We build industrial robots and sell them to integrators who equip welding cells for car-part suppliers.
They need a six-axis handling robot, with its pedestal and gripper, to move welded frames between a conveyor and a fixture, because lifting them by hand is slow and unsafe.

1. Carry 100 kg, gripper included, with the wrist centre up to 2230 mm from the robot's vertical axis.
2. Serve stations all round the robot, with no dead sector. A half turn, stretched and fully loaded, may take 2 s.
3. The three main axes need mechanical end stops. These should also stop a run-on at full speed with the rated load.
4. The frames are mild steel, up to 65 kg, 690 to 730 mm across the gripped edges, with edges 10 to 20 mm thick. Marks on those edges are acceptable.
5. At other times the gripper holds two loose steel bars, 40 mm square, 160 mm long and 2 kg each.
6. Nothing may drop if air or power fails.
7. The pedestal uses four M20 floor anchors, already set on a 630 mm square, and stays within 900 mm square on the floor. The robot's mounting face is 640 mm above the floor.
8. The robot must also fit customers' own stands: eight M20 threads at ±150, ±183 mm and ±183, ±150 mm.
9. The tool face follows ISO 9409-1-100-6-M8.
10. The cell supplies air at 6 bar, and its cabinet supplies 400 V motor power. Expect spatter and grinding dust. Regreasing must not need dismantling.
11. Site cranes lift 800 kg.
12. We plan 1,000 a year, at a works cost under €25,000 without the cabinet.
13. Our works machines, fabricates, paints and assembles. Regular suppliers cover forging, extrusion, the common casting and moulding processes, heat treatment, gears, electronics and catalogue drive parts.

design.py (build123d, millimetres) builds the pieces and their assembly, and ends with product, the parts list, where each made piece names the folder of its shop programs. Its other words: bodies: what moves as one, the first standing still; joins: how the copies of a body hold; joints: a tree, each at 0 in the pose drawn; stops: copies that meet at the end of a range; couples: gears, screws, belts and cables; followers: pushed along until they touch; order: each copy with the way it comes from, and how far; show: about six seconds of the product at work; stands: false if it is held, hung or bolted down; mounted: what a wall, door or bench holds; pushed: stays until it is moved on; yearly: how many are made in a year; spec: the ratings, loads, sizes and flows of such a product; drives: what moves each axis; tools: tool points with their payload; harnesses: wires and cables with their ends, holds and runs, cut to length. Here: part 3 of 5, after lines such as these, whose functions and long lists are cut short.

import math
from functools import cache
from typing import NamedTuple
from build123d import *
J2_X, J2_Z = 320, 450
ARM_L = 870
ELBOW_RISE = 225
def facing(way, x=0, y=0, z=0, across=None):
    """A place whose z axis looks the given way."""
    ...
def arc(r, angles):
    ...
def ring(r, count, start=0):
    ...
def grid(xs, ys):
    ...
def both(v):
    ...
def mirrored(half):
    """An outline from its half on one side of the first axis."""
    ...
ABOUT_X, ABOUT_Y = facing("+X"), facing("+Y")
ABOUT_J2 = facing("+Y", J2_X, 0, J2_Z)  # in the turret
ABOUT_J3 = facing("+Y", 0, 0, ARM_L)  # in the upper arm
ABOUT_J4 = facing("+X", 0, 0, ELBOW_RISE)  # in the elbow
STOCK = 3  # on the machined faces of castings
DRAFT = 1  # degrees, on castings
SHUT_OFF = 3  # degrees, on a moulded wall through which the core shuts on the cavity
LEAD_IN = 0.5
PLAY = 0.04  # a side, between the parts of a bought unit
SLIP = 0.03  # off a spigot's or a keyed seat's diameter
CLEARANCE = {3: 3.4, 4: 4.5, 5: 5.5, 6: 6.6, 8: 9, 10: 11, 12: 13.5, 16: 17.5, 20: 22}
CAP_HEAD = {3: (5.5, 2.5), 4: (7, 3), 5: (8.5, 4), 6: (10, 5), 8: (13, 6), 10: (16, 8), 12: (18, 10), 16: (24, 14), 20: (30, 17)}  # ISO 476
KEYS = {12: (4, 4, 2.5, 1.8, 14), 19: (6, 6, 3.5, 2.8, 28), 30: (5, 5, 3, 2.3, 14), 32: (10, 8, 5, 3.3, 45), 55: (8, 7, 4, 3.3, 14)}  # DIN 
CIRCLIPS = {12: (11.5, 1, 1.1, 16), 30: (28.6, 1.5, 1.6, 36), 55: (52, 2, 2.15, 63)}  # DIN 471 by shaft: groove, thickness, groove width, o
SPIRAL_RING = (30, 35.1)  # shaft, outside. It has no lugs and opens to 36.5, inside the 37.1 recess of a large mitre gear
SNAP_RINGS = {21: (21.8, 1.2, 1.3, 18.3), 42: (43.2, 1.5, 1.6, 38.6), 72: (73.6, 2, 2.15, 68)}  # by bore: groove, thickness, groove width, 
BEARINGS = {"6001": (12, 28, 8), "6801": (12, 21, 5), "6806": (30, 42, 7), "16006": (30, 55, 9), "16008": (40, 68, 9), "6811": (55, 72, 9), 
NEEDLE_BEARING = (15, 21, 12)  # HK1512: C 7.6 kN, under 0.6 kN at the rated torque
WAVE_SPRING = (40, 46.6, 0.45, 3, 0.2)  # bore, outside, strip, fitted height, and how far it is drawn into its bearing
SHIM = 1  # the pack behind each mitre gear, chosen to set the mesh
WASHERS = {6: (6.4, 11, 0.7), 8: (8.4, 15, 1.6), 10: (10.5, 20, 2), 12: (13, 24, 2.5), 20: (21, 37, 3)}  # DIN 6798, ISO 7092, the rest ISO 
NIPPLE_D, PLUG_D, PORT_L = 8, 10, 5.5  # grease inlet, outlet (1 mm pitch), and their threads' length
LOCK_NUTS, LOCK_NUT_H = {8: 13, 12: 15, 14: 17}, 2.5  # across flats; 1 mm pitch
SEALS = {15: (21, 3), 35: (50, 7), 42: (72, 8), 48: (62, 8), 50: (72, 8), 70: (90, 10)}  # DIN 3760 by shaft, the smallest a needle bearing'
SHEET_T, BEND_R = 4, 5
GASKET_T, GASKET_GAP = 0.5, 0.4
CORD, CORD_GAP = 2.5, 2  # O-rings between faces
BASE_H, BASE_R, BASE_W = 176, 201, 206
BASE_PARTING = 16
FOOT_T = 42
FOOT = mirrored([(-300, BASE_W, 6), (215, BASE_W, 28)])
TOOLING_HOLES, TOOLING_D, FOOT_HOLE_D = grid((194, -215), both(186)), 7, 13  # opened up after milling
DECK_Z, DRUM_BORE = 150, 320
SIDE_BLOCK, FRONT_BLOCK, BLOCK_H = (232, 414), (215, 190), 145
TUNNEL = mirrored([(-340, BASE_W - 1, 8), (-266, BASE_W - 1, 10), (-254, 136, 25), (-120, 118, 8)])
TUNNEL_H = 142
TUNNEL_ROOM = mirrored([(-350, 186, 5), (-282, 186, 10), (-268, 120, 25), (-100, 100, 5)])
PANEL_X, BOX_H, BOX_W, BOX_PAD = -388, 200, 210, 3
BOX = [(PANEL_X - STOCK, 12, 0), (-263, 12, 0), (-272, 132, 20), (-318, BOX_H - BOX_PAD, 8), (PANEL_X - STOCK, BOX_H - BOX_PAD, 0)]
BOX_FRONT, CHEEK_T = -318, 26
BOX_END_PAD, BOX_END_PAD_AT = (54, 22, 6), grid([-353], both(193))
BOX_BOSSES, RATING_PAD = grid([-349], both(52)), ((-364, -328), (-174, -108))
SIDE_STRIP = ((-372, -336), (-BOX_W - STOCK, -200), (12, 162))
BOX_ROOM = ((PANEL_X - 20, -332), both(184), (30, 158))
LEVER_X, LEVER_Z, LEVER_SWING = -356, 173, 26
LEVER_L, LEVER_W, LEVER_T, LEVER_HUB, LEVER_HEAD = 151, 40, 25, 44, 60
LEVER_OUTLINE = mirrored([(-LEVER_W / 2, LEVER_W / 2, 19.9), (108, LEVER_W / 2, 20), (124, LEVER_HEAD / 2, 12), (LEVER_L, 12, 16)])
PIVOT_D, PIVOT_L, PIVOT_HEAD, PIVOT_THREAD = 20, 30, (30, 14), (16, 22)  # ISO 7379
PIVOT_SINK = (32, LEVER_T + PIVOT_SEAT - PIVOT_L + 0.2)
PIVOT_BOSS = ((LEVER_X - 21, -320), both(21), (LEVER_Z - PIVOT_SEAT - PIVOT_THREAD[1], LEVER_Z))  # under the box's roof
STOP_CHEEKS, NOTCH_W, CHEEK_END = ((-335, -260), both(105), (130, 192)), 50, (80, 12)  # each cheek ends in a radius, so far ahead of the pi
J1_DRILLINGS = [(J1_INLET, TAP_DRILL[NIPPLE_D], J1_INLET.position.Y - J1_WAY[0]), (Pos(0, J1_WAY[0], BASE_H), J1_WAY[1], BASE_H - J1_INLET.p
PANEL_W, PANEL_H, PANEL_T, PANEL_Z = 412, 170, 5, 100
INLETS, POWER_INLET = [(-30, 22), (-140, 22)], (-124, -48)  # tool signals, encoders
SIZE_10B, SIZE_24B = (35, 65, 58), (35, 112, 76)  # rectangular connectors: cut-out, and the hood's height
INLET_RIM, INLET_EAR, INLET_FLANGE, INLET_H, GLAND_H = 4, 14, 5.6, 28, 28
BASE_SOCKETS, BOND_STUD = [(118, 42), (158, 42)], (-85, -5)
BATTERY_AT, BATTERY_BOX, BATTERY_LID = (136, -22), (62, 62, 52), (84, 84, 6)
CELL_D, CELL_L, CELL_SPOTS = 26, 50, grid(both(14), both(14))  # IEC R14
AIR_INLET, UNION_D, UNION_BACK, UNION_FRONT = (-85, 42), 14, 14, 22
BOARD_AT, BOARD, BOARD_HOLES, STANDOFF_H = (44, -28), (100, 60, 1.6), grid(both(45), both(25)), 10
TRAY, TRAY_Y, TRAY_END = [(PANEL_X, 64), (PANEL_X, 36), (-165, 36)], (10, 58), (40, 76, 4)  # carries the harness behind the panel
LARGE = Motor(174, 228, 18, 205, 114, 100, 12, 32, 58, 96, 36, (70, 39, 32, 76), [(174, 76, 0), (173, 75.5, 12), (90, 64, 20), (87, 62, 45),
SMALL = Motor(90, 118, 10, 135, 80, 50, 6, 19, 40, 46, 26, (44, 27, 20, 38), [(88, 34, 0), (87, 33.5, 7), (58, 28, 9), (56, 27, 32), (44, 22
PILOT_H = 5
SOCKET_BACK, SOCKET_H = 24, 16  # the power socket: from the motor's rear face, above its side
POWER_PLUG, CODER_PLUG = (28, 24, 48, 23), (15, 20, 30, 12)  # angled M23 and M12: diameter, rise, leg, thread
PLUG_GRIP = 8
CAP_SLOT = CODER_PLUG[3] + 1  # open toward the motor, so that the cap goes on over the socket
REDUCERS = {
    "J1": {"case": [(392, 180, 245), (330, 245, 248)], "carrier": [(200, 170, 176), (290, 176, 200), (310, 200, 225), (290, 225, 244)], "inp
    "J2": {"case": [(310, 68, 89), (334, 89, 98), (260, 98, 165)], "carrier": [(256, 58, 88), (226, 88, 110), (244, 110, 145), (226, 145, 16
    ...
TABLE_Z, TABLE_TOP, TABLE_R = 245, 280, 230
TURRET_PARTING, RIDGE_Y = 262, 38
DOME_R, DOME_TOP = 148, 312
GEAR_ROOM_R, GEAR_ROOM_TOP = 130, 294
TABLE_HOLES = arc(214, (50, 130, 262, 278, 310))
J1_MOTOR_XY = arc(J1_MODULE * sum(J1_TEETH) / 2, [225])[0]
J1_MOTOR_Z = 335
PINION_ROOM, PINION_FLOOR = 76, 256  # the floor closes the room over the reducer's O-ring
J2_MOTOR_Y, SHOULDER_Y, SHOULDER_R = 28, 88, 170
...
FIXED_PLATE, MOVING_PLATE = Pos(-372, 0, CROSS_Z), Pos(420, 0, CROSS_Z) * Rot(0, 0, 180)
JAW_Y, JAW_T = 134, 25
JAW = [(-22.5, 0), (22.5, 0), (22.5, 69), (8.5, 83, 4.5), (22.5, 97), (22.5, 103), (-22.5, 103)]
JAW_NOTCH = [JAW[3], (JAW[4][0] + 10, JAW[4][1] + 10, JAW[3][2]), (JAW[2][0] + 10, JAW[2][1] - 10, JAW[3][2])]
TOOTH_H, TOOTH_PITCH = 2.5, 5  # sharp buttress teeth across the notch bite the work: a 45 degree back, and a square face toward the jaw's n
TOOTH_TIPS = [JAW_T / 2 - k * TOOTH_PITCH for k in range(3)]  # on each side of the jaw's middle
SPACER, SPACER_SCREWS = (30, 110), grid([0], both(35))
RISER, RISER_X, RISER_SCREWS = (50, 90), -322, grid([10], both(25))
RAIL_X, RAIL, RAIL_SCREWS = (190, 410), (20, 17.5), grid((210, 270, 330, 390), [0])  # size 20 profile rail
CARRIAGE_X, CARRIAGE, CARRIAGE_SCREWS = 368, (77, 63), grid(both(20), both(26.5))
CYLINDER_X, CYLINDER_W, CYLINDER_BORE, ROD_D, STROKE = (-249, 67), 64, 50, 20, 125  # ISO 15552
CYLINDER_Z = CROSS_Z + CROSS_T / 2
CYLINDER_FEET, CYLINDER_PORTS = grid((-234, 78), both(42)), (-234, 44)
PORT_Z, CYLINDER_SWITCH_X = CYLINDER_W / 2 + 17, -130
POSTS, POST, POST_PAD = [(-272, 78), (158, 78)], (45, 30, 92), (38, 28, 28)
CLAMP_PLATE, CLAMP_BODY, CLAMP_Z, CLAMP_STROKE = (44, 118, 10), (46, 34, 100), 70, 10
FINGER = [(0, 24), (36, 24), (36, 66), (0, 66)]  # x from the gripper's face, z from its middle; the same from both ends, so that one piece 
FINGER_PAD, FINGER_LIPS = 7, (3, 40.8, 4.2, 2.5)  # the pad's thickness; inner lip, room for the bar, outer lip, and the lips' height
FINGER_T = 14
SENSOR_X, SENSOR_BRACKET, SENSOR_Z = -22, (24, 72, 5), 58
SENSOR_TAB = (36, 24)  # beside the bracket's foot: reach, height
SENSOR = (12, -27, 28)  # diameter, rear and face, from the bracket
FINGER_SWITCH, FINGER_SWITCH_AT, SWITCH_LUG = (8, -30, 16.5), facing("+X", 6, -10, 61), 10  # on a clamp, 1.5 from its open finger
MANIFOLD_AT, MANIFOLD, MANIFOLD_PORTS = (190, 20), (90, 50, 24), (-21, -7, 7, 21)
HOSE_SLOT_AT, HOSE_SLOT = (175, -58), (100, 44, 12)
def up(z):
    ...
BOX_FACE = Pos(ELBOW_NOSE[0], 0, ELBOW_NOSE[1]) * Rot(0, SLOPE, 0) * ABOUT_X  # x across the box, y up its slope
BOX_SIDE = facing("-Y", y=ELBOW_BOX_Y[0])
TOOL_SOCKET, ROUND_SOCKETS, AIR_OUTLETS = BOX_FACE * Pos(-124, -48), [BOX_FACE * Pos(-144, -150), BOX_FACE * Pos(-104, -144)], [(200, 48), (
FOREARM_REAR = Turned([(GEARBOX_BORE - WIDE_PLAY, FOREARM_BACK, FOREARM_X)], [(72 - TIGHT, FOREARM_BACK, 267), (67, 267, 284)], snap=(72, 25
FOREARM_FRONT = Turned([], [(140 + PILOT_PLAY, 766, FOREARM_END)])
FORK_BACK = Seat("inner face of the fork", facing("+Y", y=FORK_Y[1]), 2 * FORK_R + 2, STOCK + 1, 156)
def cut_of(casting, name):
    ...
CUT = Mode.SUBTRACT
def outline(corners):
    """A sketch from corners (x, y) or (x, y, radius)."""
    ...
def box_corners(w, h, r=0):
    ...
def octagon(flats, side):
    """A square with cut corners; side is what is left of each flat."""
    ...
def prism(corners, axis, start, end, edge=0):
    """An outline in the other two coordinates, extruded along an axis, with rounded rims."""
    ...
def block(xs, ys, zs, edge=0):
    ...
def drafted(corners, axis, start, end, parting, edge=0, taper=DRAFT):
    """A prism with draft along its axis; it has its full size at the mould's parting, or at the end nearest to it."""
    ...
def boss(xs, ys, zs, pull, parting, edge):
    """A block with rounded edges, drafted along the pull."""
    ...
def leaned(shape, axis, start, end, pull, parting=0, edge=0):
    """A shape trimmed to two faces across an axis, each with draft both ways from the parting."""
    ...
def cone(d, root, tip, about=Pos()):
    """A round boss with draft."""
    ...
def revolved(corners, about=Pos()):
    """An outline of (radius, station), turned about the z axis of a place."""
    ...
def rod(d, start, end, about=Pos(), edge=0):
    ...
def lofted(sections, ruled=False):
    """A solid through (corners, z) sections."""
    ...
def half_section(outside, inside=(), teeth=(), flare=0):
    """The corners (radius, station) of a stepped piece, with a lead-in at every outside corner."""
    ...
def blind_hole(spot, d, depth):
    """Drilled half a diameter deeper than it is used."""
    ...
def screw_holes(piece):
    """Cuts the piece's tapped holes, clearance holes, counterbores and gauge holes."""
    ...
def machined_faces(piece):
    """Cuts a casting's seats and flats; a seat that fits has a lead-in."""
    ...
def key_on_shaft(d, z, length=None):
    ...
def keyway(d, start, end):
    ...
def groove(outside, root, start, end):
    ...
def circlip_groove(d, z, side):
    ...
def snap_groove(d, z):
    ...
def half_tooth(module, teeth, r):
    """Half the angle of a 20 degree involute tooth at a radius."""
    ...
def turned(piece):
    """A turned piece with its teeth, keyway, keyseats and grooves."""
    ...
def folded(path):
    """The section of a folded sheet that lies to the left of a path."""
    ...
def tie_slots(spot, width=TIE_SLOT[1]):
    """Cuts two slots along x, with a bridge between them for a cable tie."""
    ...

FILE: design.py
# ================================================================ castings: the outside as it leaves the mould, and the rooms that cores form
@cache
def base_casting():
    (side_x, side_y), = arc(LEVER_W / 2, [90 + LEVER_SWING])
    slope = math.tan(math.radians(LEVER_SWING))
    (heel, heel_r), clear = CHEEK_END, STOP_CHEEKS[1][1] + 10
    notch = mirrored([(-60, NOTCH_W / 2), (side_x + (NOTCH_W / 2 - side_y) / slope, NOTCH_W / 2), (heel, side_y + (heel - side_x) * slope, heel_r), (heel, clear), (120, clear)])
    roof = BOX_H - BOX_PAD
    with BuildPart() as part:
        add(drafted(FOOT, "Z", -STOCK, FOOT_T, BASE_PARTING))
        fillet(part.edges().group_by(Axis.Z)[-1], 2)
        add(revolved([(0, 20), (BASE_R + 3, 20), (BASE_R, BASE_H + STOCK), (0, BASE_H + STOCK)]))
        add(boss(both(SIDE_BLOCK[0] / 2), both(SIDE_BLOCK[1] / 2 + STOCK + 1), (-STOCK, BLOCK_H), "Z", BASE_PARTING, 3))
        add(boss((0, FRONT_BLOCK[0] - 1), both(FRONT_BLOCK[1] / 2), (20, BLOCK_H), "Z", 0, 6))
        add(drafted(TUNNEL, "Z", 10, TUNNEL_H, BASE_PARTING, 5))
        with BuildPart():  # the connector box with its two cheeks, and the notch in which the stop lever swings
            add(leaned(prism(BOX, "Y", *both(BOX_W + 5)), "Y", *both(BOX_W), "Z", BASE_PARTING, 3))
            add(drafted([(x, y, 8) for x, y in mirrored([(BOX_FRONT, BOX_W - CHEEK_T), (0, BOX_W - CHEEK_T)])], "Z", 0, BOX_H, BOX_H), mode=CUT)
            add([Pos(spot) * drafted(box_corners(*BOX_END_PAD), "Z", roof - 2, BOX_H, 0) for spot in BOX_END_PAD_AT])
            add([cone(22, roof - 2, BOX_H, Pos(spot)) for spot in BOX_BOSSES])
            add([boss(*RATING_PAD, (roof - 4, BOX_H - 1), "Z", 0, 1), boss(*STOP_CHEEKS, "Z", 0, 4), boss(*SIDE_STRIP, "Z", BASE_PARTING, 0)])
            add(Pos(LEVER_X, 0) * drafted(notch, "Z", LEVER_Z - STOCK, BOX_H + 5, 0, taper=-DRAFT), mode=CUT)
            add(cone(LEVER_HUB - 6, LEVER_Z - 5, LEVER_Z + STOCK, Pos(LEVER_X, 0)))
        add([cone(24, -10, 8, Pos(spot)) for spot in TOOLING_HOLES], mode=CUT)  # sinks the clamp screws under the sole
    return part.part


def base_rooms():
    drum = revolved([(0, -10), (DRUM_BORE / 2, -10), (DRUM_BORE / 2 - 3, DECK_Z, 15), (32, DECK_Z), (31.4, BASE_H + 10), (0, BASE_H + 10)])
    return [drum, prism(TUNNEL_ROOM, "Z", 26, TUNNEL_H - 12, 4), block(*BOX_ROOM, 8) - block(*PIVOT_BOSS, 6)]


def make_base():
    with BuildPart() as part:
        add(base_casting())
        add(base_rooms(), mode=CUT)
        machined_faces("Base")
        with Locations([(x, y, FOOT_T) for x, y in TOOLING_HOLES]):
            Hole(FOOT_HOLE_D / 2, FOOT_T)
        add([blind_hole(*hole) for hole in J1_DRILLINGS], mode=CUT)
        screw_holes("Base")
    return part.part


@cache
def turret_casting():
    with BuildPart() as part:
        add(revolved([(0, TABLE_Z - STOCK), (198, TABLE_Z - STOCK), (199, TABLE_Z + 4, 3), (TABLE_R - 0.3, TABLE_Z + 4, 4), (TABLE_R, TURRET_PARTING), (TABLE_R - 0.4, TABLE_TOP, 6), (DOME_R + 3, TABLE_TOP, 8), (DOME_R, DOME_TOP, 10), (0, DOME_TOP)]))
        add(Pos(J1_MOTOR_XY) * drafted(box_corners(LARGE.square + 4, LARGE.square + 4, 24), "Z", TABLE_Z + 8, J1_MOTOR_Z + STOCK, TURRET_PARTING, 2))
        add(boss(both(55), (198, 222), (TABLE_TOP - 8, TABLE_TOP + 2 + STOCK), "Z", 0, 2))
        add(boss((GUARD[0][0], -40), (GUARD_Y - STOCK, -185), (TABLE_TOP - 8, J1_MOTOR_Z - 8), "Z", 0, 2))
        add(drafted(RIDGE, "Y", RIDGE_Y, SHOULDER_Y - 3, RIDGE_Y, 8))
        add([drafted(stop, "Y", RIDGE_Y + 1, SHOULDER_Y - 4, RIDGE_Y, 3) for stop in (BACK_STOP, FRONT_STOP)])
        add(drafted(SADDLE, "Y", SADDLE_Y, 50, 50, 8))
        add(prism(SADDLE_ROOM, "Y", SADDLE_Y + 18, 30, 4), mode=CUT)
        add(lofted([([(middle + x, y, r) for x, y, r in box_corners(depth, width, 6)], z) for z, middle, depth, width in DOG], ruled=True))
        add(rod(280, -200, 60, ABOUT_J2), mode=CUT)
        add(rod(320, 50, 100, ABOUT_J2), mode=CUT)
        with BuildPart():  # the shoulder ring and the windowed cup that guards the motor
            add(revolved(CUP, ABOUT_J2))
            add([ABOUT_J2 * Rot(0, 0, -a) * block((140, SHOULDER_R - 3), both(26), (20, 50), 4) for a in STOP_PADS])
            add(prism(CUP_MOUTH, "X", 100, J2_X + 20), mode=CUT)
            add(prism(CUP_TOP, "X", J2_X, 500), mode=CUT)
            add(prism(CUP_WINDOW, "X", J2_X, 500), mode=CUT)
    return part.part


def turret_rooms():
    return [revolved([(0, TABLE_Z - 10), (GEAR_ROOM_R, TABLE_Z - 10), (GEAR_ROOM_R - 1, GEAR_ROOM_TOP, 5), (38, GEAR_ROOM_TOP), (37.5, DOME_TOP + 5), (0, DOME_TOP + 5)]),
            rod(PINION_ROOM, PINION_FLOOR, J1_MOTOR_Z + 10, Pos(J1_MOTOR_XY))]


def make_turret():
    with BuildPart() as part:
        add(turret_casting())
        add(turret_rooms(), mode=CUT)
        machined_faces("Turret")
        with Locations([(x, y, TABLE_TOP) for x, y in TABLE_HOLES]):
            Cylinder(TOOLING_D / 2, TABLE_TOP - TABLE_Z, align=(Align.CENTER, Align.CENTER, Align.MAX), mode=CUT)
        screw_holes("Turret")
    return part.part


def buffer_seats(spots, depth):
    """Pockets for the buffers, or with a negative depth pads."""
    return [spot * drafted(box_corners(BUFFER[0] + 2, BUFFER[1] + 2, 3), "Z", *sorted((0, depth)), depth) for spot in spots]


def arm_beam(rows, wall=0, within=(0, ARM_L)):
    """Flat toward the joints, with a broad facet on each outer edge."""
    sections = []
    for z, half, outer in rows:
        w, near, far = half - wall, ARM_Y + wall, outer - wall
        side = [(w, near, ARM_PARTING - ARM_Y), (w - 2, far - 34, 30), (w - 17, far, 14)]
        sections.append((side + [(-x, y, r) for x, y, r in side[::-1]], min(max(z, within[0]), within[1])))
    return lofted(sections)


def arm_beads():
    return [revolved([(0, -ARM_WALL - BEAD), (BEAD_D / 2, -ARM_WALL - BEAD, 4), (BEAD_D / 2 - 1, BEAD, 4), (0, BEAD)], facing("+Y", *spot)) for spot in ARM_CORE_HOLES]


@cache
def upper_arm_casting():
    pads = [Pos(ARM_CLAMP_X, ARM_CLAMP_Y, z) * boss(both(22), (-20, STOCK), both(27), "Y", -20, 2) for z in ARM_CLAMP_Z]
    pads += [Pos(x, ARM_CLAMP_Y) * boss(both(11), (-8, STOCK), ARM_COVER_Z, "Y", -8, 2) for x in ARM_COVER_X]
    with BuildPart() as part:
        add(arm_beam(ARM_ROWS))
        add([rod(290, 80, 180, ABOUT_Y), rod(230, 80, 170, ABOUT_J3), cone(237, 230, 170, ABOUT_Y), cone(205, 230, 160, ABOUT_J3)], mode=CUT)
        add([revolved(LOWER_HUB, ABOUT_Y * Rot(0, 0, 90)), revolved(UPPER_HUB, ABOUT_J3 * Rot(0, 0, -90)), block(*LOWER_LUG, 5), block(*UPPER_LUG, 5), *pads, *arm_beads()])
        add(drafted(LUG_RIB, "Y", SHOULDER_Y + 4, ARM_Y + 12, ARM_PARTING, 2))
        add(buffer_seats(BUFFERS, BUFFER_SINK + 1), mode=CUT)
    return part.part


@cache
def upper_arm_room():
    floors = [cone(ARM_COVER_BOSS[0], 0, ARM_COVER_BOSS[1], facing("-Y", x, ARM_CLAMP_Y, ARM_COVER_SCREWS[0])) for x in ARM_COVER_X]
    with BuildPart() as part:
        add(arm_beam(ARM_ROWS[1:-1], ARM_WALL, ARM_ROOM))
        add([*arm_beads(), *floors, boss(*LUG_PAD, "Y", ARM_PARTING, 4)], mode=CUT)
        add(LUG_ROOM_AT * lofted([(box_corners(w, h, r), z) for w, h, r, z in LUG_ROOM], ruled=True))
        add([cone(ARM_CORE_D, -2 * ARM_WALL, 2 * BEAD, facing("+Y", *spot)) for spot in ARM_CORE_HOLES])
    return part.part


def make_upper_arm():
    with BuildPart() as part:
        add(upper_arm_casting())
        add(upper_arm_room(), mode=CUT)
        machined_faces("Upper arm")
        screw_holes("Upper arm")
    return part.part


@cache
def elbow_casting():
    back, front = GEARBOX_X - STOCK - 2, FOREARM_X + STOCK + 2
    with BuildPart() as part:
        add(drafted(ELBOW_BODY, "Y", -ELBOW_W, ELBOW_W, 0, 5))
        add(drafted(ELBOW_DOG, "Y", J3_MOTOR_Y + 8, ELBOW_Y - 2, 0, 2))
        add(Rot(0, ELBOW_STEP_LEAN, 0) * boss((0, 300), (ELBOW_STEP_Y, 120), (-150, ELBOW_STEP_Z), "Y", 120, 8), mode=CUT)  # the buffer's way
        add(revolved(MOTOR_BAY, ABOUT_Y), mode=CUT)
        add([prism([(20, ELBOW_FACE_Y), (x, ELBOW_FACE_Y, r), (x + 2, -100), (20, -100)], "Z", *zs) for x, r, zs in RUN_OUTS], mode=CUT)
        add(revolved([(32, ELBOW_FACE_Y), (ELBOW_R, ELBOW_FACE_Y, 7), (ELBOW_R - 1.5, ELBOW_Y + STOCK), (124, ELBOW_Y + STOCK), (123.5, 69), (102, 69), (100, 44, 8), (33, 44)], ABOUT_Y))
        add(leaned(rod(2 * GEARBOX_R, back - 1, front + 1, ABOUT_J4), "X", back + 10, front, "Y", edge=3))
        add(leaned(prism(MOTOR_PLATE, "X", back - 1, front), "X", back, GEARBOX_FLOOR + 10, "Y"))
        add([boss(*SIDE_PAD, "Y", 0, 6), boss(*TOP_PAD[:2], (TOP_PAD[2][0], TOP_PAD[2][1] + STOCK), "Y", 0, 2), BOX_FACE * block(*BOX_LEDGE, 2), cone(25, ELBOW_BOX_Y[0] + ELBOW_W - 5, STOCK, BOX_SIDE * Pos(BOX_POST))])
        add(boss((ELBOW_BRACKET_X[0], ELBOW_BRACKET_X[1] - 4), (60, ELBOW_BRACKET[0][0] + STOCK), (68, 104), "Y", 0, 2))
        add(cone(26, 100, GEARBOX_R + 2 + STOCK, facing("+Y", 225, 0, ELBOW_RISE)))
    return part.part


def elbow_rooms():
    return [rod(GEARBOX_BORE - 2 * STOCK, GEARBOX_FLOOR, FOREARM_X + 10, ABOUT_J4), drafted(ELBOW_ROOM, "Y", -ELBOW_W - 5, ELBOW_STEP_Y - 14, -ELBOW_W - 5, 3)]


def make_elbow_housing():
    with BuildPart() as part:
        add(elbow_casting())
        add([*elbow_rooms(), blind_hole(BOX_FACE * Pos(FACE_HOLE_AT), *FACE_HOLE)], mode=CUT)
        machined_faces("Elbow housing")
        screw_holes("Elbow housing")
    return part.part


@cache
def forearm_casting():
    with BuildPart() as part:
        add([boss(both(35), (40, PLATE_Y + STOCK + 3), (z - 15, z + 15), "Y", 0, 6) for z in PLATE_PADS])
        split(bisect_by=Plane.XZ.offset(-PLATE_Y - STOCK))
        add(revolved(FOREARM_WALL))
    return part.part


def make_forearm():
    (spigot, back, shoulder), = FOREARM_REAR.outside
    (seat, _, floor), (way_d, _, way_end) = FOREARM_REAR.inside
    (bore, bottom, end), = FOREARM_FRONT.inside
    c = LEAD_IN
    with BuildPart() as part:
        add(forearm_casting())
        add(revolved(FOREARM_ROOM), mode=CUT)
        add(revolved([(0, 240), (130, 240), (130, shoulder), (spigot / 2, shoulder), (spigot / 2, back + c), (spigot / 2 - c, back), (seat / 2 + c, back), (seat / 2, back + c), (seat / 2, floor), (way_d / 2, floor), (way_d / 2, way_end), (0, way_end)]), mode=CUT)
        add(snap_groove(*FOREARM_REAR.snap), mode=CUT)
        add(revolved([(0, bottom), (bore / 2, bottom), (bore / 2, end - c), (bore / 2 + c, end), (130, end), (130, end + 10), (0, end + 10)]), mode=CUT)
        machined_faces("Forearm")
        screw_holes("Forearm")
    return part.part


@cache
def wrist_casting():
    back, side, barrel = WRIST_BACK - STOCK - 1.5, TONGUE_Y + STOCK + 1.5, BARREL_Y + STOCK + 1.5
    with BuildPart() as part:
        add(leaned(rod(2 * WRIST_FLANGE_R, back - 1, 0, facing("+X", across="+Z")), "X", back, WRIST_FLANGE_X + 5.5, "Z", edge=3))
        add(drafted(NECK, "Z", -NECK_H, NECK_H, 0, 8))
        add(leaned(rod(2 * BARREL_R, *both(barrel + 1), ABOUT_Y), "Y", CHEEK_Y - 8, barrel, "Z"))
        add(leaned(revolved([(0, -side - 1), (CHEEK_R, -side - 1), (CHEEK_R, CHEEK_Y - 10, 3), (CHEEK_R - 12, CHEEK_Y + 2), (0, CHEEK_Y + 2)], ABOUT_Y), "Y", -side, CHEEK_Y + 0.5, "Z"))
        add([boss((DRESS_X - 22, DRESS_X + 16), (40, DRESS_Y + STOCK + 1), both(28), "Z", 0, 3), boss(*FLANGE_PAD, "Z", 0, 3)])
        add(buffer_seats(WRIST_BUFFERS, -BUFFER_SINK))
    return part.part


def wrist_rooms():
    return [prism(MITRE_ROOM, "Y", -60, 32, 3), rod(56, 0, BARREL_Y + 16, ABOUT_Y), revolved(SHAFT_ROOM, ABOUT_X)]


def make_wrist_body():
    with BuildPart() as part:
        add(wrist_casting())
        add(wrist_rooms(), mode=CUT)
        machined_faces("Wrist body")
        screw_holes("Wrist body")
    return part.part


@cache
def swing_casting():
    with BuildPart() as part:
        add(leaned(prism(HEAD, "X", 0, 2 * HEAD_TOP), "X", HEAD_X - 1, HEAD_TOP - 0.5, "Y", edge=4))
        add([block((60, HEAD_X + 19), (-45, 62), zs, 10) for zs in ((44, 120), (-120, -44))], mode=CUT)  # scoops that clear the neck at full swing
        add(cone(2 * HEAD_ARCH[0], HEAD[0][0] - 2, HEAD_ARCH[1], ABOUT_Y), mode=CUT)
        add(cone(HEAD_BOSS, -2, 2, HEAD_BOSS_AT))
        add(leaned(rod(168, 0, 2 * HEAD_TOP, ABOUT_X), "X", HEAD_TOP - 12, HEAD_TOP + STOCK + 1.5, "Y"))
        add(cone(2 * FORK_R, FORK_Y[1] + STOCK, FORK_Y[0] - STOCK, ABOUT_Y))
        add(drafted(mirrored([(50, 76), (HEAD_X + 8, 70)]), "Y", FORK_Y[0] + 1, FORK_Y[1] - 0.5, 0, 2))
        add(drafted(SIDE_ARM, "Y", SIDE_ARM_Y[0], SIDE_ARM_Y[1] + STOCK, 0, 3))
        add(rod(2 * SIDE_ARM_R - 2, BOSS_Y - STOCK, SIDE_ARM_Y[0] + 6, ABOUT_Y, 6))
        add(block((20, HEAD_X + 10), (RIB_Y, SIDE_ARM_Y[0] + 8), both(25), 6))
        add(rod(64, CHEEK_Y + 4, SIDE_ARM_Y[0] + 8, facing("+Y", 2 * TRAIN_STEP), 8))
        add(cone(150, FORK_Y[0] - 5, FORK_Y[1] + 5, ABOUT_Y), mode=CUT)
        add(facing("+Y", TRAIN_STEP) * drafted(box_corners(2 * (TRAIN_STEP + TRAIN_R - 2 * STOCK), 2 * (TRAIN_R - STOCK), 28), "Z", TRAIN_FLOOR + STOCK, 110, 110), mode=CUT)
    return part.part


def make_swing_housing():
    with BuildPart() as part:
        add(swing_casting())
        add(rod(FORK_BACK.d, 0, FORK_BACK.depth, FORK_BACK.floor), mode=CUT)
        machined_faces("Swing housing")
        screw_holes("Swing housing")
    return part.part


# ================================================================ turned pieces
def make_cable_pipe():
    return turned("Cable pipe")


def make_pipe_liner():
    return turned("Pipe liner")


def make_main_pinion_plug():
    return turned("Main pinion plug")


def make_wrist_pinion_plug():
    return turned("Wrist pinion plug")


def make_centre_gear():
    return turned("Centre gear")


def make_j1_pinion():
    return turned("J1 pinion")


def make_j4_pinion():
    return turned("J4 pinion")


def make_j5_pinion():
    return turned("J5 pinion")


def make_j6_pinion():
    return turned("J6 pinion")


def make_j4_gear():
    return turned("J4 gear")


def make_j5_gear():
    return turned("J5 gear")


def make_j6_gear():
    return turned("J6 gear")


def make_j4_shaft():
    return turned("J4 shaft")


def make_j5_shaft():
    return turned("J5 shaft")


def make_j6_shaft():
    return turned("J6 shaft")


def make_j5_wrist_shaft():
    with BuildPart() as part:
        add(turned("J5 wrist shaft"))
        add(groove(NECK_SEAL + 2, SEAL_TRACKS[NECK_SEAL], *NECK_TRACK), mode=CUT)
    return part.part


def make_j6_wrist_shaft():
    return turned("J6 wrist shaft")


def make_j5_coupling():
    return turned("J5 coupling")


def make_j6_coupling():
    return turned("J6 coupling")


def make_cartridge():
    return turned("Cartridge")


def make_cartridge_shaft():
    return turned("Cartridge shaft")


def make_train_gear():
    return turned("Train gear")


def make_idler_gear():
    return turned("Idler gear")


def make_idler_stud():
    return turned("Idler stud")


def make_wrist_cover():
    return turned("Wrist cover")


def make_centring_ring():
    return turned("Centring ring")


def make_tool_flange():
    with BuildPart() as part:
        add(turned("Tool flange"))
        with Locations(DOWEL_AT):
            Hole(DOWEL_D / 2)
    return part.part


# ================================================================ sheet and plate
def make_connector_panel():
    with BuildPart() as part:
        with BuildSketch():
            RectangleRounded(PANEL_W, PANEL_H, 5)
            with Locations(INLETS):
                RectangleRounded(SIZE_10B[0] + 1, SIZE_10B[1] + 1, 2, mode=CUT)
            with Locations(POWER_INLET):
                RectangleRounded(SIZE_24B[1] + 1, SIZE_24B[0] + 1, 2, mode=CUT)
            with Locations(BASE_SOCKETS):
                Circle(9, mode=CUT)
            with Locations(BATTERY_AT):
                RectangleRounded(BATTERY_BOX[0] + 1, BATTERY_BOX[1] + 1, 6, mode=CUT)
            with Locations(AIR_INLET):
                Circle(UNION_D / 2 + 0.25, mode=CUT)
        extrude(amount=PANEL_T)
        screw_holes("Connector panel")
    return part.part


def make_stop_lever():
    with BuildPart() as part:
        extrude(outline(LEVER_OUTLINE), LEVER_T)
        with Locations(up(LEVER_T)):
            CounterBoreHole(PIVOT_D / 2, PIVOT_SINK[0] / 2, PIVOT_SINK[1])
    return part.part


def make_cable_tray():
    with BuildPart() as part:
        add(prism(folded(TRAY), "Y", *TRAY_Y))
        extrude(CLAMP_SEATS["tray"] * outline(box_corners(*TRAY_END)), -SHEET_T)
        screw_holes("Cable tray")
    return part.part


def make_cable_hood():
    with BuildPart() as part:
        add(prism(folded(HOOD_FOLD[::-1]), "X", *HOOD_X))
        add(prism(HOOD_RELIEF, "Y", -30, 40), mode=CUT)
        tie_slots(TIES["hood"])
        screw_holes("Cable hood")
    return part.part


def make_cable_fence():
    with BuildPart() as part:
        add(prism(folded(FENCE_FOLD), "X", *FENCE_X))
        add([rod(SPARE_D, *both(2 * SHEET_T), facing("+Y", x, FENCE_FOLD[1][0], z)) for x, z in FENCE_HOLES], mode=CUT)
        screw_holes("Cable fence")
    return part.part


def make_lead_guard():
    with BuildPart() as part:
        extrude(outline(GUARD), SHEET_T)
        screw_holes("Lead guard")
    return part.part


def make_arm_cable_cover():
    with BuildPart() as part:
        add(prism(folded(ARM_COVER), "Z", *ARM_COVER_Z))
        screw_holes("Arm cable cover")
    return part.part


def make_outrigger():
    with BuildPart() as part:
        extrude(outline(OUTRIGGER), SHEET_T)
        screw_holes("Outrigger")
    return part.part


def make_arm_cable_bracket():
    with BuildPart() as part:
        add(prism(folded(ARM_CLAMP), "Y", *both(25)))
        tie_slots(TIES["bracket"])
        screw_holes("Arm cable bracket")
    return part.part


def make_elbow_cable_bracket():
    with BuildPart() as part:
        add(prism(folded(ELBOW_BRACKET[::-1]), "X", *ELBOW_BRACKET_X))
        screw_holes("Elbow cable bracket")
    return part.part


def make_elbow_box():
    with BuildPart() as part:
        add(prism(folded(ELBOW_BOX[::-1]), "Y", *ELBOW_BOX_Y))
        add(TOOL_SOCKET * prism(box_corners(52, 34, 2), "Z", -5, 5), mode=CUT)
        add([rod(18, -5, 5, spot) for spot in ROUND_SOCKETS], mode=CUT)
        screw_holes("Elbow box")
    return part.part


def make_elbow_box_side():
    with BuildPart() as part:
        extrude(outline([(*p, 6) for p in ELBOW_BOX] + [(98, ELBOW_CHIN[1], 6), (98, 60, 20), (170, ELBOW_BOX[0][1], 20)]), SHEET_T)
        with Locations(AIR_OUTLETS):
            Hole(UNION_D / 2 + 0.25)
        with Locations(BOX_SIDE_HOLES):
            Hole(SPARE_D / 2)
        screw_holes("Elbow box side")
    return part.part


def make_equipment_plate():
    with BuildPart() as part:
        with BuildSketch():
            RectangleRounded(*PLATE[:2], 5)
            with Locations((80, 50)):
                RectangleRounded(60, 110, 12, mode=CUT)
        extrude(amount=PLATE[2])
        tie_slots(TIES["plate rear"], PLATE[2])
        tie_slots(TIES["plate front"], PLATE[2])
        screw_holes("Equipment plate")
    return part.part


def make_side_gasket():
    with BuildPart() as part:
        extrude(outline(SIDE_ARM), GASKET_T)
        extrude(Pos(TRAIN_STEP, 0) * outline(box_corners(*TRAIN_ROOM)), GASKET_T, mode=CUT)
        screw_holes("Side gasket")
    return part.part


def make_side_cover():
    with BuildPart() as part:
        extrude(outline(SIDE_ARM), SIDE_COVER_T)
        screw_holes("Side cover")
    return part.part


def make_valve_plate():
    with BuildPart() as part:
        extrude(outline(box_corners(*DRESS_PLATE[:2], 4)), DRESS_PLATE[2])
        screw_holes("Valve plate")
    return part.part


def make_buffer():
    with BuildPart() as part:
        extrude(outline(box_corners(*BUFFER[:2], 2)), BUFFER[2])
    return part.part


def make_encoder_board():
    with BuildPart() as part:
        with BuildSketch():
            Rectangle(*BOARD[:2])
            with Locations(BOARD_HOLES):
                Circle(1.6, mode=CUT)
        extrude(amount=BOARD[2])
    return part.part

# ================================================================ red caps
def cap_body(size, wall=0):
    """The stepped octagon of a cap and its nose, or with a wall the room inside them; every corner is rounded."""
    root, crest = size.cap_radii[::-1 if wall else 1]
    sections = [([(x, y, crest + 1) for x, y in octagon(flats - 2 * wall, side - 0.8 * wall)], z - wall * bool(z)) for flats, side, z in size.cap]
    with BuildPart() as part:
        add(lofted(sections, ruled=True))
        for k, (_, z) in enumerate(sections[1:]):
            fillet(part.edges().filter_by_position(Axis.Z, z - 0.001, z + 0.001), root if k % 2 else crest)
        if size.cap_nose:
            reach, width, height = size.cap_nose
            steps, nose = part.part, drafted(mirrored([(x, width / 2 - wall, crest + 3) for x in (0, reach - wall)]), "Z", 4, height - wall, 0, crest, SHUT_OFF)
            add(nose)
            fillet(new_edges(steps, nose, combined=part.part), root)
    return part.part


def cap_ears(size):
    """Tabs that hang from the rim, beside the motor."""
    x, t = size.square / 2 + 0.5, size.cap_wall
    return [prism([(x - 2, 0), (x, 0), (x + 0.015 * drop, -drop), (x + t - 0.015 * drop, -drop), (x + t, 0), (x + t - 0.5, t, 1), (x - 2, t)], "Y", start, end) & boss((0, 2 * x), (start, end), (-drop, t), "Z", 0, 0) for start, end, drop in size.cap_ears]


def cap_bosses(size):
    d, r, height = size.cap_screw
    return [revolved([(0, 0), (d + 0.7, 0), (d + 1, height - 3.3), (d + 0.8, height), (0, height)], Pos(x, y)) for x, y in ring(r, 4, 45)]


def cap_room(size):
    """What the mould's core forms: the room round the bosses, whose roots are filleted."""
    with BuildPart() as part:
        add(cap_body(size, size.cap_wall))
        room, bosses = part.part, cap_bosses(size)
        add(bosses, mode=CUT)
        fillet(new_edges(room, *bosses, combined=part.part).filter_by(lambda e: e.bounding_box().min.Z > 1), 0.3 * size.cap_wall)
    return part.part


def cap_holes(size):
    d, r, height = size.cap_screw
    return [revolved([(0, 0), (CLEARANCE[d] / 2 + 0.2, 0), (CLEARANCE[d] / 2, height), (0, height)], Pos(x, y)) for x, y in ring(r, 4, 45)]


def cap_port(size):
    """The slot that the coder's socket passes."""
    _, _, socket, reach = size.coder
    half, top = CAP_SLOT / 2, socket + CAP_SLOT / 2
    foot = half + top * math.tan(math.radians(DRAFT))
    return leaned(prism([(-foot, 0), (foot, 0), (half, top, half - 0.5), (-half, top, half - 0.5)], "X", 0, 2 * reach), "X", 0, reach + 1, "Z")


def motor_cap(size):
    with BuildPart() as part:
        add(cap_body(size))
        add(cap_bosses(size) + cap_ears(size))
        add(cap_room(size), mode=CUT)
        add([cap_port(size), *cap_holes(size)], mode=CUT)
    return part.part


def make_main_motor_cap():
    return motor_cap(LARGE)


def make_wrist_motor_cap():
    return motor_cap(SMALL)


# ================================================================ gripper
def make_gripper_beam():
    with BuildPart() as part:
        extrude(outline(BEAM), BEAM_T)
        Hole(BEAM_BORE / 2)
        with Locations(DOWEL_AT):
            Hole(DOWEL_D / 2)
        extrude(Pos(HOSE_SLOT_AT) * outline(box_corners(*HOSE_SLOT)), BEAM_T, mode=CUT)
        screw_holes("Gripper beam")
    return part.part


def make_spacer_block():
    with BuildPart() as part:
        extrude(outline(box_corners(*SPACER)), CROSS_Z - BEAM_T)
        screw_holes("Spacer block")
    return part.part


def make_riser_block():
    with BuildPart() as part:
        extrude(outline(box_corners(*RISER)), CROSS_Z - BEAM_T)
        screw_holes("Riser block")
    return part.part


def make_fixed_cross_plate():
    with BuildPart() as part:
        extrude(outline(CROSS_PLATE), CROSS_T)
        screw_holes("Fixed cross plate")
    return part.part


def make_moving_cross_plate():
    with BuildPart() as part:
        extrude(outline(CROSS_PLATE), CROSS_T)
        screw_holes("Moving cross plate")
    return part.part


def make_jaw():
    with BuildPart() as gullet:
        with BuildSketch():
            add(outline(JAW_NOTCH))
            root = offset(amount=TOOTH_H)
        extrude(amount=TOOTH_H, taper=45)
        back = gullet.part
        extrude(root, TOOTH_H - TOOTH_PITCH)
    gullets = [Plane.XZ.offset(y - TOOTH_H) * (gullet.part if y > TOOTH_PITCH else back) for y in TOOTH_TIPS]
    with BuildPart() as part:
        extrude(Plane.XZ * outline(JAW), JAW_T / 2)
        add(gullets, mode=CUT)
        mirror(about=Plane.XZ)
        screw_holes("Jaw")
    return part.part


def make_rest_post():
    with BuildPart() as part:
        extrude(outline(box_corners(*POST[:2])), POST[2])
        screw_holes("Rest post")
    return part.part


def make_rest_pad():
    with BuildPart() as part:
        extrude(outline(box_corners(*POST_PAD[:2], 5)), POST_PAD[2])
        screw_holes("Rest pad")
    return part.part


def make_clamp_plate():
    with BuildPart() as part:
        with BuildSketch():
            RectangleRounded(*CLAMP_PLATE[:2], 3, align=(Align.CENTER, Align.MIN))
        extrude(amount=CLAMP_PLATE[2])
        screw_holes("Clamp plate")
    return part.part


def make_finger():
    inner, room, outer, height = FINGER_LIPS
    (length, face), back = FINGER[1], FINGER_T / 2
    tip = back - inner - room - outer
    with BuildPart() as part:
        extrude(Plane.XZ * outline(FINGER), FINGER_T / 2, both=True)
        add(block((0, length), (tip, back), (face - height, face + FINGER_PAD)))
        add(block((0, length), (tip + outer, back - inner), (face - height, face)), mode=CUT)
        screw_holes("Finger")
    return part.part


def make_sensor_bracket():
    with BuildPart() as part:
        with BuildSketch():
            RectangleRounded(*SENSOR_BRACKET[:2], 3, align=(Align.CENTER, Align.MIN))
            RectangleRounded(*SENSOR_TAB, 3, align=(Align.MAX, Align.MIN))
            with Locations((0, SENSOR_Z)):
                Circle(SENSOR[0] / 2 + 0.25, mode=CUT)
        extrude(amount=SENSOR_BRACKET[2])
        screw_holes("Sensor bracket")
    return part.part


# ================================================================ bought units
def rotor_steps(m):
    """Coder stub, brake hub and rear journal in one, magnets, front journal, shaft end."""
    brake = m.brake_l - m.length
    return [(10, -m.length - 10, -m.length + 4), (m.shaft, -m.length + 4, brake + 14), (m.rotor, brake + 14, -m.flange - 12), (m.shaft + 8, -m.flange - 12, PILOT_H), (m.shaft, PILOT_H, m.shaft_l)]


def room_for(steps):
    """Cuts the room in which a unit's moving part runs."""
    add([rod(d + 2 * PLAY, start - PLAY, end + PLAY) for d, start, end in steps], mode=CUT)


def make_motor_stator(m, piece):
    a, section = m.square / 2, octagon(m.square, m.cap[0][1])
    with BuildPart() as part:
        with BuildSketch():
            Rectangle(m.square, m.square)
            Circle(m.corners / 2, mode=Mode.INTERSECT)
        extrude(amount=-m.flange)
        add(prism(section, "Z", -m.length, m.brake_l - m.length, 1))
        add(prism(section, "Z", m.brake_l - m.length, -2.5 * m.flange, 1))
        add(prism(octagon(m.square - 8, m.cap[0][1] - 6), "Z", -2.5 * m.flange, -m.flange))
        add(rod(m.pilot - SLIP, 0, PILOT_H - 1))
        add(rod(POWER_PLUG[3], a - 2, a + SOCKET_H, facing("+X", z=SOCKET_BACK - m.length)))
        add(rod(m.rotor + 16, -m.length, m.brake_l - m.length), mode=CUT)
        room_for(rotor_steps(m))
        screw_holes(piece)
    return part.part


def make_motor_rotor(m, piece):
    with BuildPart() as part:
        add(revolved(half_section(rotor_steps(m))))
        add(key_on_shaft(m.shaft, m.shaft_l - 3 - KEYS[m.shaft][4] / 2))
        screw_holes(piece)
    return part.part


def make_motor_brake(m):
    with BuildPart() as part:
        add(rod(m.rotor + 16, -m.length, m.brake_l - m.length))
        room_for(rotor_steps(m)[:2])
    return part.part


def make_motor_coder(m):
    d, height, socket, reach = m.coder
    wall, roof = reach - PLUG_GRIP - 2, m.cap[1][2] + 1
    tongue = [(0, 0), (reach, 0), (reach, roof), (wall, roof), (wall, socket), (0, socket)]  # carries the socket and fills the cap's slot
    with BuildPart() as part:
        add(rod(d, -m.length - height, -m.length))
        add(block((d / 2 - 6, d), both(d), (-m.length - height, -m.length - socket + 9)), mode=CUT)
        add(rod(CODER_PLUG[3], 0, reach, facing("+X", z=-m.length - socket)))
        add(prism([(x, -m.length - z) for x, z in tongue], "Y", *both(CODER_PLUG[3] / 2 - 0.1)))
        room_for(rotor_steps(m)[:1])
    return part.part


def make_reducer_case(axis):
    unit = REDUCERS[axis]
    opening = 16 if "disc" in unit else min(d for d, a, b in unit["carrier"] if b - a > 6) - 4
    with BuildPart() as part:
        add(revolved(half_section([(d - SLIP, a, b) for d, a, b in unit["case"]])))
        room_for(unit["carrier"])
        add(rod(opening, unit["case"][0][1], unit["case"][-1][2]), mode=CUT)
        if "disc" in unit:
            d, spots = unit["disc"]
            add([rod(d, unit["case"][0][1], unit["case"][-1][2], Pos(spot)) for spot in spots], mode=CUT)
        screw_holes(f"{axis} reducer case")
    return part.part


def make_reducer_carrier(axis):
    unit = REDUCERS[axis]
    with BuildPart() as part:
        add(revolved(half_section([(d - SLIP, a, b) for d, a, b in unit["carrier"]])))
        room_for(unit["input"] + unit.get("bore", []) + unit.get("relief", []))
        add(rod(12, unit["carrier"][0][1], unit["carrier"][-1][2] - 4 * (axis == "J6")), mode=CUT)  # grease way
        if "ways" in unit:
            d, spots = unit["ways"]
            add([rod(d, unit["carrier"][0][1], unit["carrier"][-1][2], Pos(spot)) for spot in spots], mode=CUT)
        screw_holes(f"{axis} reducer carrier")
    return part.part


def make_reducer_input(axis):
    unit = REDUCERS[axis]
    with BuildPart() as part:
        add(revolved(half_section(unit["input"])))
        for d, start, end in unit.get("bore", []):
            add(rod(d, start, end), mode=CUT)
            if d in KEYS:
                add(keyway(d, start, end), mode=CUT)
        if "key" in unit:
            add(key_on_shaft(*unit["key"]), mode=CUT)
            add(circlip_groove(*unit["groove"]), mode=CUT)
        screw_holes(f"{axis} reducer input")
    return part.part


def make_mitre_gear(size):
    """Straight teeth on a 45 degree cone whose apex is the origin."""
    module, teeth, face, bore, hub, back, front = MITRES[size]
    r, s = module * teeth / 2, math.sqrt(0.5)
    toe = 1 - face * s / r

    def on_cone(height, share):
        return ((r + height * module * s) * share, (r - height * module * s) * share)

    def gap(share):
        flank = [(h, math.radians(180 / teeth - half_tooth(module, teeth / s, r / s + h * module) / s)) for h in (-1.25, -0.5, 0.25, 1.2)]
        return Face(Wire.make_polygon([(on_cone(h, share)[0], side * on_cone(h, share)[0] * math.tan(a), on_cone(h, share)[1]) for side in (1, -1) for h, a in flank[::side]]))

    heel, root = on_cone(-1.8, 1), on_cone(-1.5, toe)
    recess = [(root[0] - 0.8, front), (root[0] - 0.8, root[1])] * (front > root[1] + 1)
    with BuildPart() as cutter:
        loft([gap(toe - 0.05), gap(1.05)], ruled=True)
    with BuildPart() as part:
        add(revolved([(bore / 2, front), *(recess or [(root[0] - 1, front)]), root, on_cone(1, toe), on_cone(1, 1), heel, (hub / 2, heel[1]), (hub / 2, back - 3), (NOSE_D[bore] / 2, back - 3), (NOSE_D[bore] / 2, back), (bore / 2, back, 0.5)]))
        with PolarLocations(0, teeth, 180 / teeth):
            add(cutter.part, mode=CUT)
        add(keyway(bore, 0, back), mode=CUT)
    return part.part


def make_bearing_ring(size, inner):
    bore, outside, width = BEARINGS[size]
    race, rib = bore + 0.32 * (outside - bore), bore + 0.6 * (outside - bore)
    steps = run((race, 0.3 * width), (rib, 0.4 * width), (race, 0.3 * width))
    with BuildPart() as part:
        if inner:
            add(revolved([(d / 2, z) for d, *ends in steps for z in ends] + [(bore / 2, width, 0.5), (bore / 2, 0, 0.5)]))
        else:
            add(rod(outside, 0, width, edge=0.3))
            room_for(steps)
    return part.part


def make_ring(bore, outside, thickness):
    with BuildPart() as part:
        with BuildSketch():
            Circle(outside / 2)
            Circle(bore / 2, mode=CUT)
        extrude(amount=thickness)
    return part.part


def make_o_ring(bore, cord):
    with BuildPart() as part:
        Torus((bore + cord) / 2, cord / 2)
    return part.part


def make_cheek_o_ring():
    """A round ring, as it lies in its oblong seat."""
    seat = cut_of("Wrist body", "O-ring seat")
    path = outline(box_corners(seat.w - CORD, seat.h - CORD, seat.r - CORD / 2)).wire()
    with BuildPart() as part:
        with BuildSketch(Plane(path @ 0, z_dir=path % 0)):
            Circle(CORD / 2)
        sweep(path=path)
    return part.part


def split_ring(bore, outside, thickness, gap):
    with BuildPart() as part:
        add(make_ring(bore, outside, thickness))
        add(block((-outside, 0), both(gap / 2), (0, thickness)), mode=CUT)
    return part.part


def make_circlip(d):
    root, thickness, _, outside = CIRCLIPS[d]
    return split_ring(root, outside, thickness, 2)


def make_spiral_ring():
    """Two turns of flat wire; each end leaves a gap in its own turn."""
    (root, thickness, *_), outside = CIRCLIPS[SPIRAL_RING[0]], SPIRAL_RING[1]
    with BuildPart() as part:
        add(make_ring(root, outside, thickness))
        add([block((-outside, 0), (1, 4), (0, thickness / 2)), block((-outside, 0), (-4, -1), (thickness / 2, thickness))], mode=CUT)
    return part.part


def make_snap_ring(d):
    root, thickness, _, inside = SNAP_RINGS[d]
    return split_ring(inside, root, thickness, 4 * (root - d) + 2)


def make_shim(d):
    return make_ring(d + 0.1, NOSE_D[d], SHIM)


def make_needle_bearing():
    bore, outside, width = NEEDLE_BEARING
    return revolved([(bore / 2 + PLAY, 0, 0.3), (outside / 2, 0, 0.8), (outside / 2, width, 0.8), (bore / 2 + PLAY, width, 0.3)])


def make_wave_spring():
    """One turn with three waves."""
    bore, outside, strip, height, squeeze = WAVE_SPRING
    rise = (height + squeeze - strip) / 2
    rims = [Edge.make_spline([Vector(*arc(d / 2, [a])[0], rise * (1 + math.sin(math.radians(3 * a)))) for a in range(5, 356, 5)]) for d in (bore, outside)]
    with BuildPart() as part:
        extrude(Face.make_surface_from_curves(*rims), strip, dir=(0, 0, 1))
    return part.part


def make_lip_seal(d):
    """The air side lies at z = 0."""
    a, b, w = SEAL_TRACKS.get(d, d) / 2, SEALS[d][0] / 2, SEALS[d][1]
    wall, lip = min(w / 4, 2), min(w / 5, 1.5)
    return revolved([(a + lip, 0), (b, 0), (b, w), (b - wall, w), (b - wall, wall), (a + 2 * lip, wall), (a + 2 * lip, w - wall / 4), (a + lip, w - wall / 4), (a, w - wall), (a, w - 1.25 * wall), (a + lip, wall)])


def make_screw(d, length):
    head, key = CAP_HEAD[d]
    tip = min(0.12 * d, 0.6)
    with BuildPart() as part:
        add(revolved([(0, -length), (d / 2 - tip, -length), (d / 2, tip - length), (d / 2, 0), (head / 2, 0), (head / 2, 0.9 * d), (head / 2 - 0.1 * d, d), (0, d)]))
        with BuildSketch(Plane.XY.offset(d)):
            RegularPolygon(key / 2, 6, major_radius=False)
        extrude(amount=-0.55 * d, mode=CUT)
    return part.part


def make_sems_screw(d, length):
    _, outside, thickness = WASHERS[d]
    with BuildPart() as part:
        add([make_screw(d, length), rod(outside, -thickness, 0)])
    return part.part


def make_pivot_screw():
    (head, height), (d, length) = PIVOT_HEAD, PIVOT_THREAD
    with BuildPart() as part:
        add(revolved(half_section([(d, -length, 0), (PIVOT_D - 2 * SLIP, 0, PIVOT_L), (head, PIVOT_L, PIVOT_L + height)])))
        add(hexagon(10, PIVOT_L + height / 2, PIVOT_L + height), mode=CUT)
    return part.part


def hexagon(flats, start, end):
    return prism(ring(flats / math.sqrt(3), 6), "Z", start, end)


def make_nut(d, flats, height):
    with BuildPart() as part:
        add(hexagon(flats, 0, height))
        Hole(d / 2)
    return part.part


def make_standoff():
    with BuildPart() as part:
        add(hexagon(5.5, 0, STANDOFF_H))
        Hole(1.5)
    return part.part


def make_grease_nipple():
    with BuildPart() as part:
        add([rod(NIPPLE_D, -PORT_L, 0), hexagon(9, 0, 3), revolved([(0, 3), (2.4, 3), (2.4, 5), (3.25, 7), (2, 9.5), (0, 9.5)])])
    return part.part


def make_grease_plug():
    with BuildPart() as part:
        add(rod(PLUG_D, -PORT_L, 2.5, edge=0.5))
        add(hexagon(5, -1.5, 2.5), mode=CUT)
    return part.part


def make_hose_clip():
    eye = facing("+X", 0, CLIP_REACH, CLIP_BORE / 2 + CLIP_T)
    with BuildPart() as part:
        add([block(both(CLIP_W / 2), (-7, CLIP_REACH), (0, CLIP_T)), rod(CLIP_BORE + 2 * CLIP_T, *both(CLIP_W / 2), eye)])
        add(rod(CLIP_BORE, *both(CLIP_W), eye), mode=CUT)
        screw_holes("Hose clip")
    return part.part


def make_harness_clamp(size):
    """One half; the bundle lies along x."""
    bore, kind = HARNESS_CLAMPS[size]
    length, height, _, _ = CLAMP_GROUPS[kind]
    with BuildPart() as part:
        extrude(outline(box_corners(HARNESS_CLAMP_W, length, 3)), height / 2)
        add(revolved([(r, side * z) for side in (-1, 1) for r, z in [(bore / 2, HARNESS_CLAMP_W / 2 - 4), (bore / 2 + 1, HARNESS_CLAMP_W / 2), (0, HARNESS_CLAMP_W / 2)][::side]], ABOUT_X), mode=CUT)
        screw_holes(f"Harness clamp {size}")
    return part.part


def make_harness_clamp_cover(kind):
    with BuildPart() as part:
        extrude(outline(box_corners(HARNESS_CLAMP_W, CLAMP_GROUPS[kind][0], 3)), CLAMP_COVER_T)
        screw_holes(f"Harness clamp cover {kind}")
    return part.part


def make_air_union():
    with BuildPart() as part:
        add([rod(UNION_D, -UNION_BACK, 0), hexagon(LOCK_NUTS[UNION_D], 0, 8), rod(12, 8, UNION_FRONT)])
        Hole(2)
    return part.part


def make_angle_plug(d, rise, leg, thread):
    """Its nut screws onto a socket whose mouth is at z = 0; the cable leaves along x."""
    with BuildPart() as part:
        add(revolved([(0, 0), (thread / 2, 0), (thread / 2, -PLUG_GRIP), (d / 2, -PLUG_GRIP), (d / 2, 6), (d / 2 - 1.5, 6), (d / 2 - 1.5, 7), (d / 2, 7), (d / 2, rise + d / 2, 3), (0, rise + d / 2)]))
        add(rod(d - 4, 0, leg - 10, facing("+X", z=rise)))
        add(facing("+X", z=rise) * hexagon(d - 4.5, leg - 10, leg))
    return part.part


def make_inlet_socket(size, piece):
    w, h = size[0] + 2 * INLET_RIM, size[1] + 2 * INLET_RIM
    with BuildPart() as part:
        add(prism(box_corners(w, size[1] + 2 * INLET_EAR, 3), "Z", 0, INLET_FLANGE))
        add(prism(box_corners(w, h, 5), "Z", 0, INLET_H))
        add(prism(box_corners(*size[:2], 2), "Z", -PANEL_T - 2, 0))
        add([rod(9, *both(24), facing("+X", 0, y, INLET_H - 6), 2) for y in both(h / 2 - 6.5)])  # locking levers
        screw_holes(piece)
    return part.part


def make_inlet_hood(size):
    w, h, top = size[0] + 2 * INLET_RIM, size[1] + 2 * INLET_RIM, size[2]
    with BuildPart() as part:
        add(lofted([(box_corners(w, h, 5), 0), (box_corners(w, h, 5), 25), (box_corners(w - 4, h - 14, 8), top)], ruled=True))
        add([hexagon(30, top, top + 18), rod(26, top + 10, top + GLAND_H, edge=3)])
    return part.part


def make_tool_socket():
    with BuildPart() as part:
        add(prism(box_corners(76, 42, 4), "Z", 0, 5))
        add(prism(box_corners(57, 40, 5), "Z", 4, 26))
        add(prism(box_corners(50, 32, 2), "Z", -8, 0))
        add([block(both(31), (19, 24), (12, 20), 1), block(both(22), (22, 36), (16, 20), 1)])  # locking lever
        add(prism(box_corners(48, 32, 3), "Z", 20, 26), mode=CUT)
        add([rod(3, 12, 20, Pos(x, y)) for x, y in grid(range(-18, 19, 9), (-9, 0, 9))], mode=CUT)
        screw_holes("Tool socket")
    return part.part


def make_round_socket():
    with BuildPart() as part:
        add([prism(box_corners(32, 32, 3), "Z", 0, 3), rod(POWER_PLUG[3], 3, SOCKET_H), rod(17, -8, 0)])
        screw_holes("Round socket")
    return part.part


def make_option_socket():
    with BuildPart() as part:
        add([prism(box_corners(32, 32, 3), "Z", 0, 3), rod(17, -8, 12)])
        add(rod(12, 4, 12), mode=CUT)
        screw_holes("Option socket")
    return part.part


def make_battery_box():
    top = BATTERY_LID[2]
    with BuildPart() as part:
        add(prism(box_corners(*BATTERY_LID[:2], 5), "Z", 0, top))
        add(prism(box_corners(*BATTERY_BOX[:2], 6), "Z", top - BATTERY_BOX[2], 0))
        add([rod(CELL_D + 0.4, top - CELL_L, top, Pos(x, y)) for x, y in CELL_SPOTS], mode=CUT)
        screw_holes("Battery box")
    return part.part


def make_battery_lid():
    with BuildPart() as part:
        add(prism(box_corners(BATTERY_BOX[0], BATTERY_LID[1] - 2, 8), "Z", 0, 5))
        screw_holes("Battery lid")
    return part.part


def make_signal_block():
    with BuildPart() as part:
        add(prism(box_corners(112, 44, 4), "Z", 0, 16))
        add([rod(15, 10, 62, Pos(x, y), 3) for x, y in grid((-33, -11, 11, 33), both(10))])  # capped M12 ports
        screw_holes("Signal block")
    return part.part


def make_valve_block():
    with BuildPart() as part:
        add(prism(box_corners(64, 104, 3), "Z", 0, 8))
        add(block(both(30), both(38), (8, 24)))
        add([block(both(28), (a - 8, b + 8), (22, 50), 2) for a, b in (VALVES[:2], VALVES[2:])])
        add([rod(11, 48, 60, Pos(14, y), 1) for y in VALVES])
        screw_holes("Valve block")
    return part.part


def make_tool_manifold():
    with BuildPart() as part:
        add(prism(box_corners(*MANIFOLD[:2], 3), "Z", 0, MANIFOLD[2]))
        add([Pos(x, 0) * hexagon(10, MANIFOLD[2], MANIFOLD[2] + 14) for x in MANIFOLD_PORTS])
        screw_holes("Tool manifold")
    return part.part


def make_proximity_switch():
    with BuildPart() as part:
        add([rod(*SENSOR), rod(8, 0, 12, facing("+X", z=SENSOR[1] + 5))])
    return part.part


def make_finger_switch():
    d, rear, face = FINGER_SWITCH
    with BuildPart() as part:
        add([rod(d, rear, face), rod(d + 2, rear, rear + 22, edge=1)])
    return part.part


def rail_section(play=0):
    w, h = RAIL[0] / 2 + play, RAIL[1] + play
    half = [(w, 0), (w, 7), (w - 2.5, 9.5), (w - 2.5, 11.5), (w, 14), (w, h)]
    return half + [(-y, z) for y, z in half[::-1]]


def make_rail():
    with BuildPart() as part:
        add(prism(rail_section(), "X", *RAIL_X))
        screw_holes("Rail")
    return part.part


def make_carriage():
    with BuildPart() as part:
        add(block(both(26), both(CARRIAGE[1] / 2), (5, CROSS_Z - BEAM_T)))
        add(block(both(CARRIAGE[0] / 2), both(22), (5, CROSS_Z - BEAM_T - 1)))
        add(prism(rail_section(PLAY), "X", *both(CARRIAGE[0])), mode=CUT)
        screw_holes("Carriage")
    return part.part


PISTON_X = (-80, -56)  # at the end of the outward stroke; the rod lock lies ahead of it
ROD_END, JOINT_L = MOVING_PLATE.position.X - CROSS_PLATE[2][0], 52
ROD_THREAD = (16, ROD_END - JOINT_L, ROD_END - JOINT_L + 20)  # M16x1.5


def make_cylinder_barrel():
    rear, front = CYLINDER_X
    w, sole = CYLINDER_W / 2, BEAM_T - CYLINDER_Z
    with BuildPart() as part:
        add(prism(box_corners(CYLINDER_W - 3, CYLINDER_W - 3, 8), "X", rear, front))
        add([Rot(90 * k, 0, 0) * block((rear + 30, front - 34), (y - 3, y + 3), (w - 5, w)) for k in range(4) for y in (-17, 0, 17)], mode=CUT)  # sensor slots
        add([prism(box_corners(CYLINDER_W, CYLINDER_W, 4), "X", *ends) for ends in ((rear, rear + 30), (front - 34, front))])
        add([block((x - 15, x + 15), both(51), (sole, sole + 22)) for x, _ in CYLINDER_FEET[::2]])
        for x, side in zip(CYLINDER_PORTS, ("+X", "-X")):  # flow valves
            add([rod(18, w - 2, PORT_Z + 10, Pos(x, 0), 2), rod(8, PORT_Z, PORT_Z + 14, Pos(x, 0)), rod(12, 0, 24, facing(side, x, 0, PORT_Z))])
        add(block((CYLINDER_SWITCH_X - 28, CYLINDER_SWITCH_X), (-w - 4, -w + 6), both(3)))
        add(rod(CYLINDER_BORE + 2 * PLAY, PISTON_X[0] - STROKE, PISTON_X[1], ABOUT_X), mode=CUT)
        add(rod(ROD_D + 2 * PLAY, PISTON_X[1], front, ABOUT_X), mode=CUT)
        screw_holes("Cylinder barrel")
    return part.part


def make_cylinder_rod():
    with BuildPart() as part:
        add(revolved(half_section([(CYLINDER_BORE, *PISTON_X), (ROD_D, PISTON_X[1], ROD_END - JOINT_L), ROD_THREAD]), ABOUT_X))
    return part.part


def make_floating_joint():
    with BuildPart() as part:
        add(revolved(half_section([(32, ROD_END - JOINT_L, ROD_END - 8), (19, ROD_END - 8, ROD_END), (12, ROD_END, ROD_END + 18)], [(*ROD_THREAD[:2], ROD_THREAD[2] + 4)]), ABOUT_X))
    return part.part


def clamp_slide_foot(play=0):
    x = CLAMP_BODY[0] / 2
    return mirrored([(x - 14 - play, 10 + play), (x - 6 + play, 10 + play), (x - 6 + play, 6 + play), (x + 1, 6 + play)])
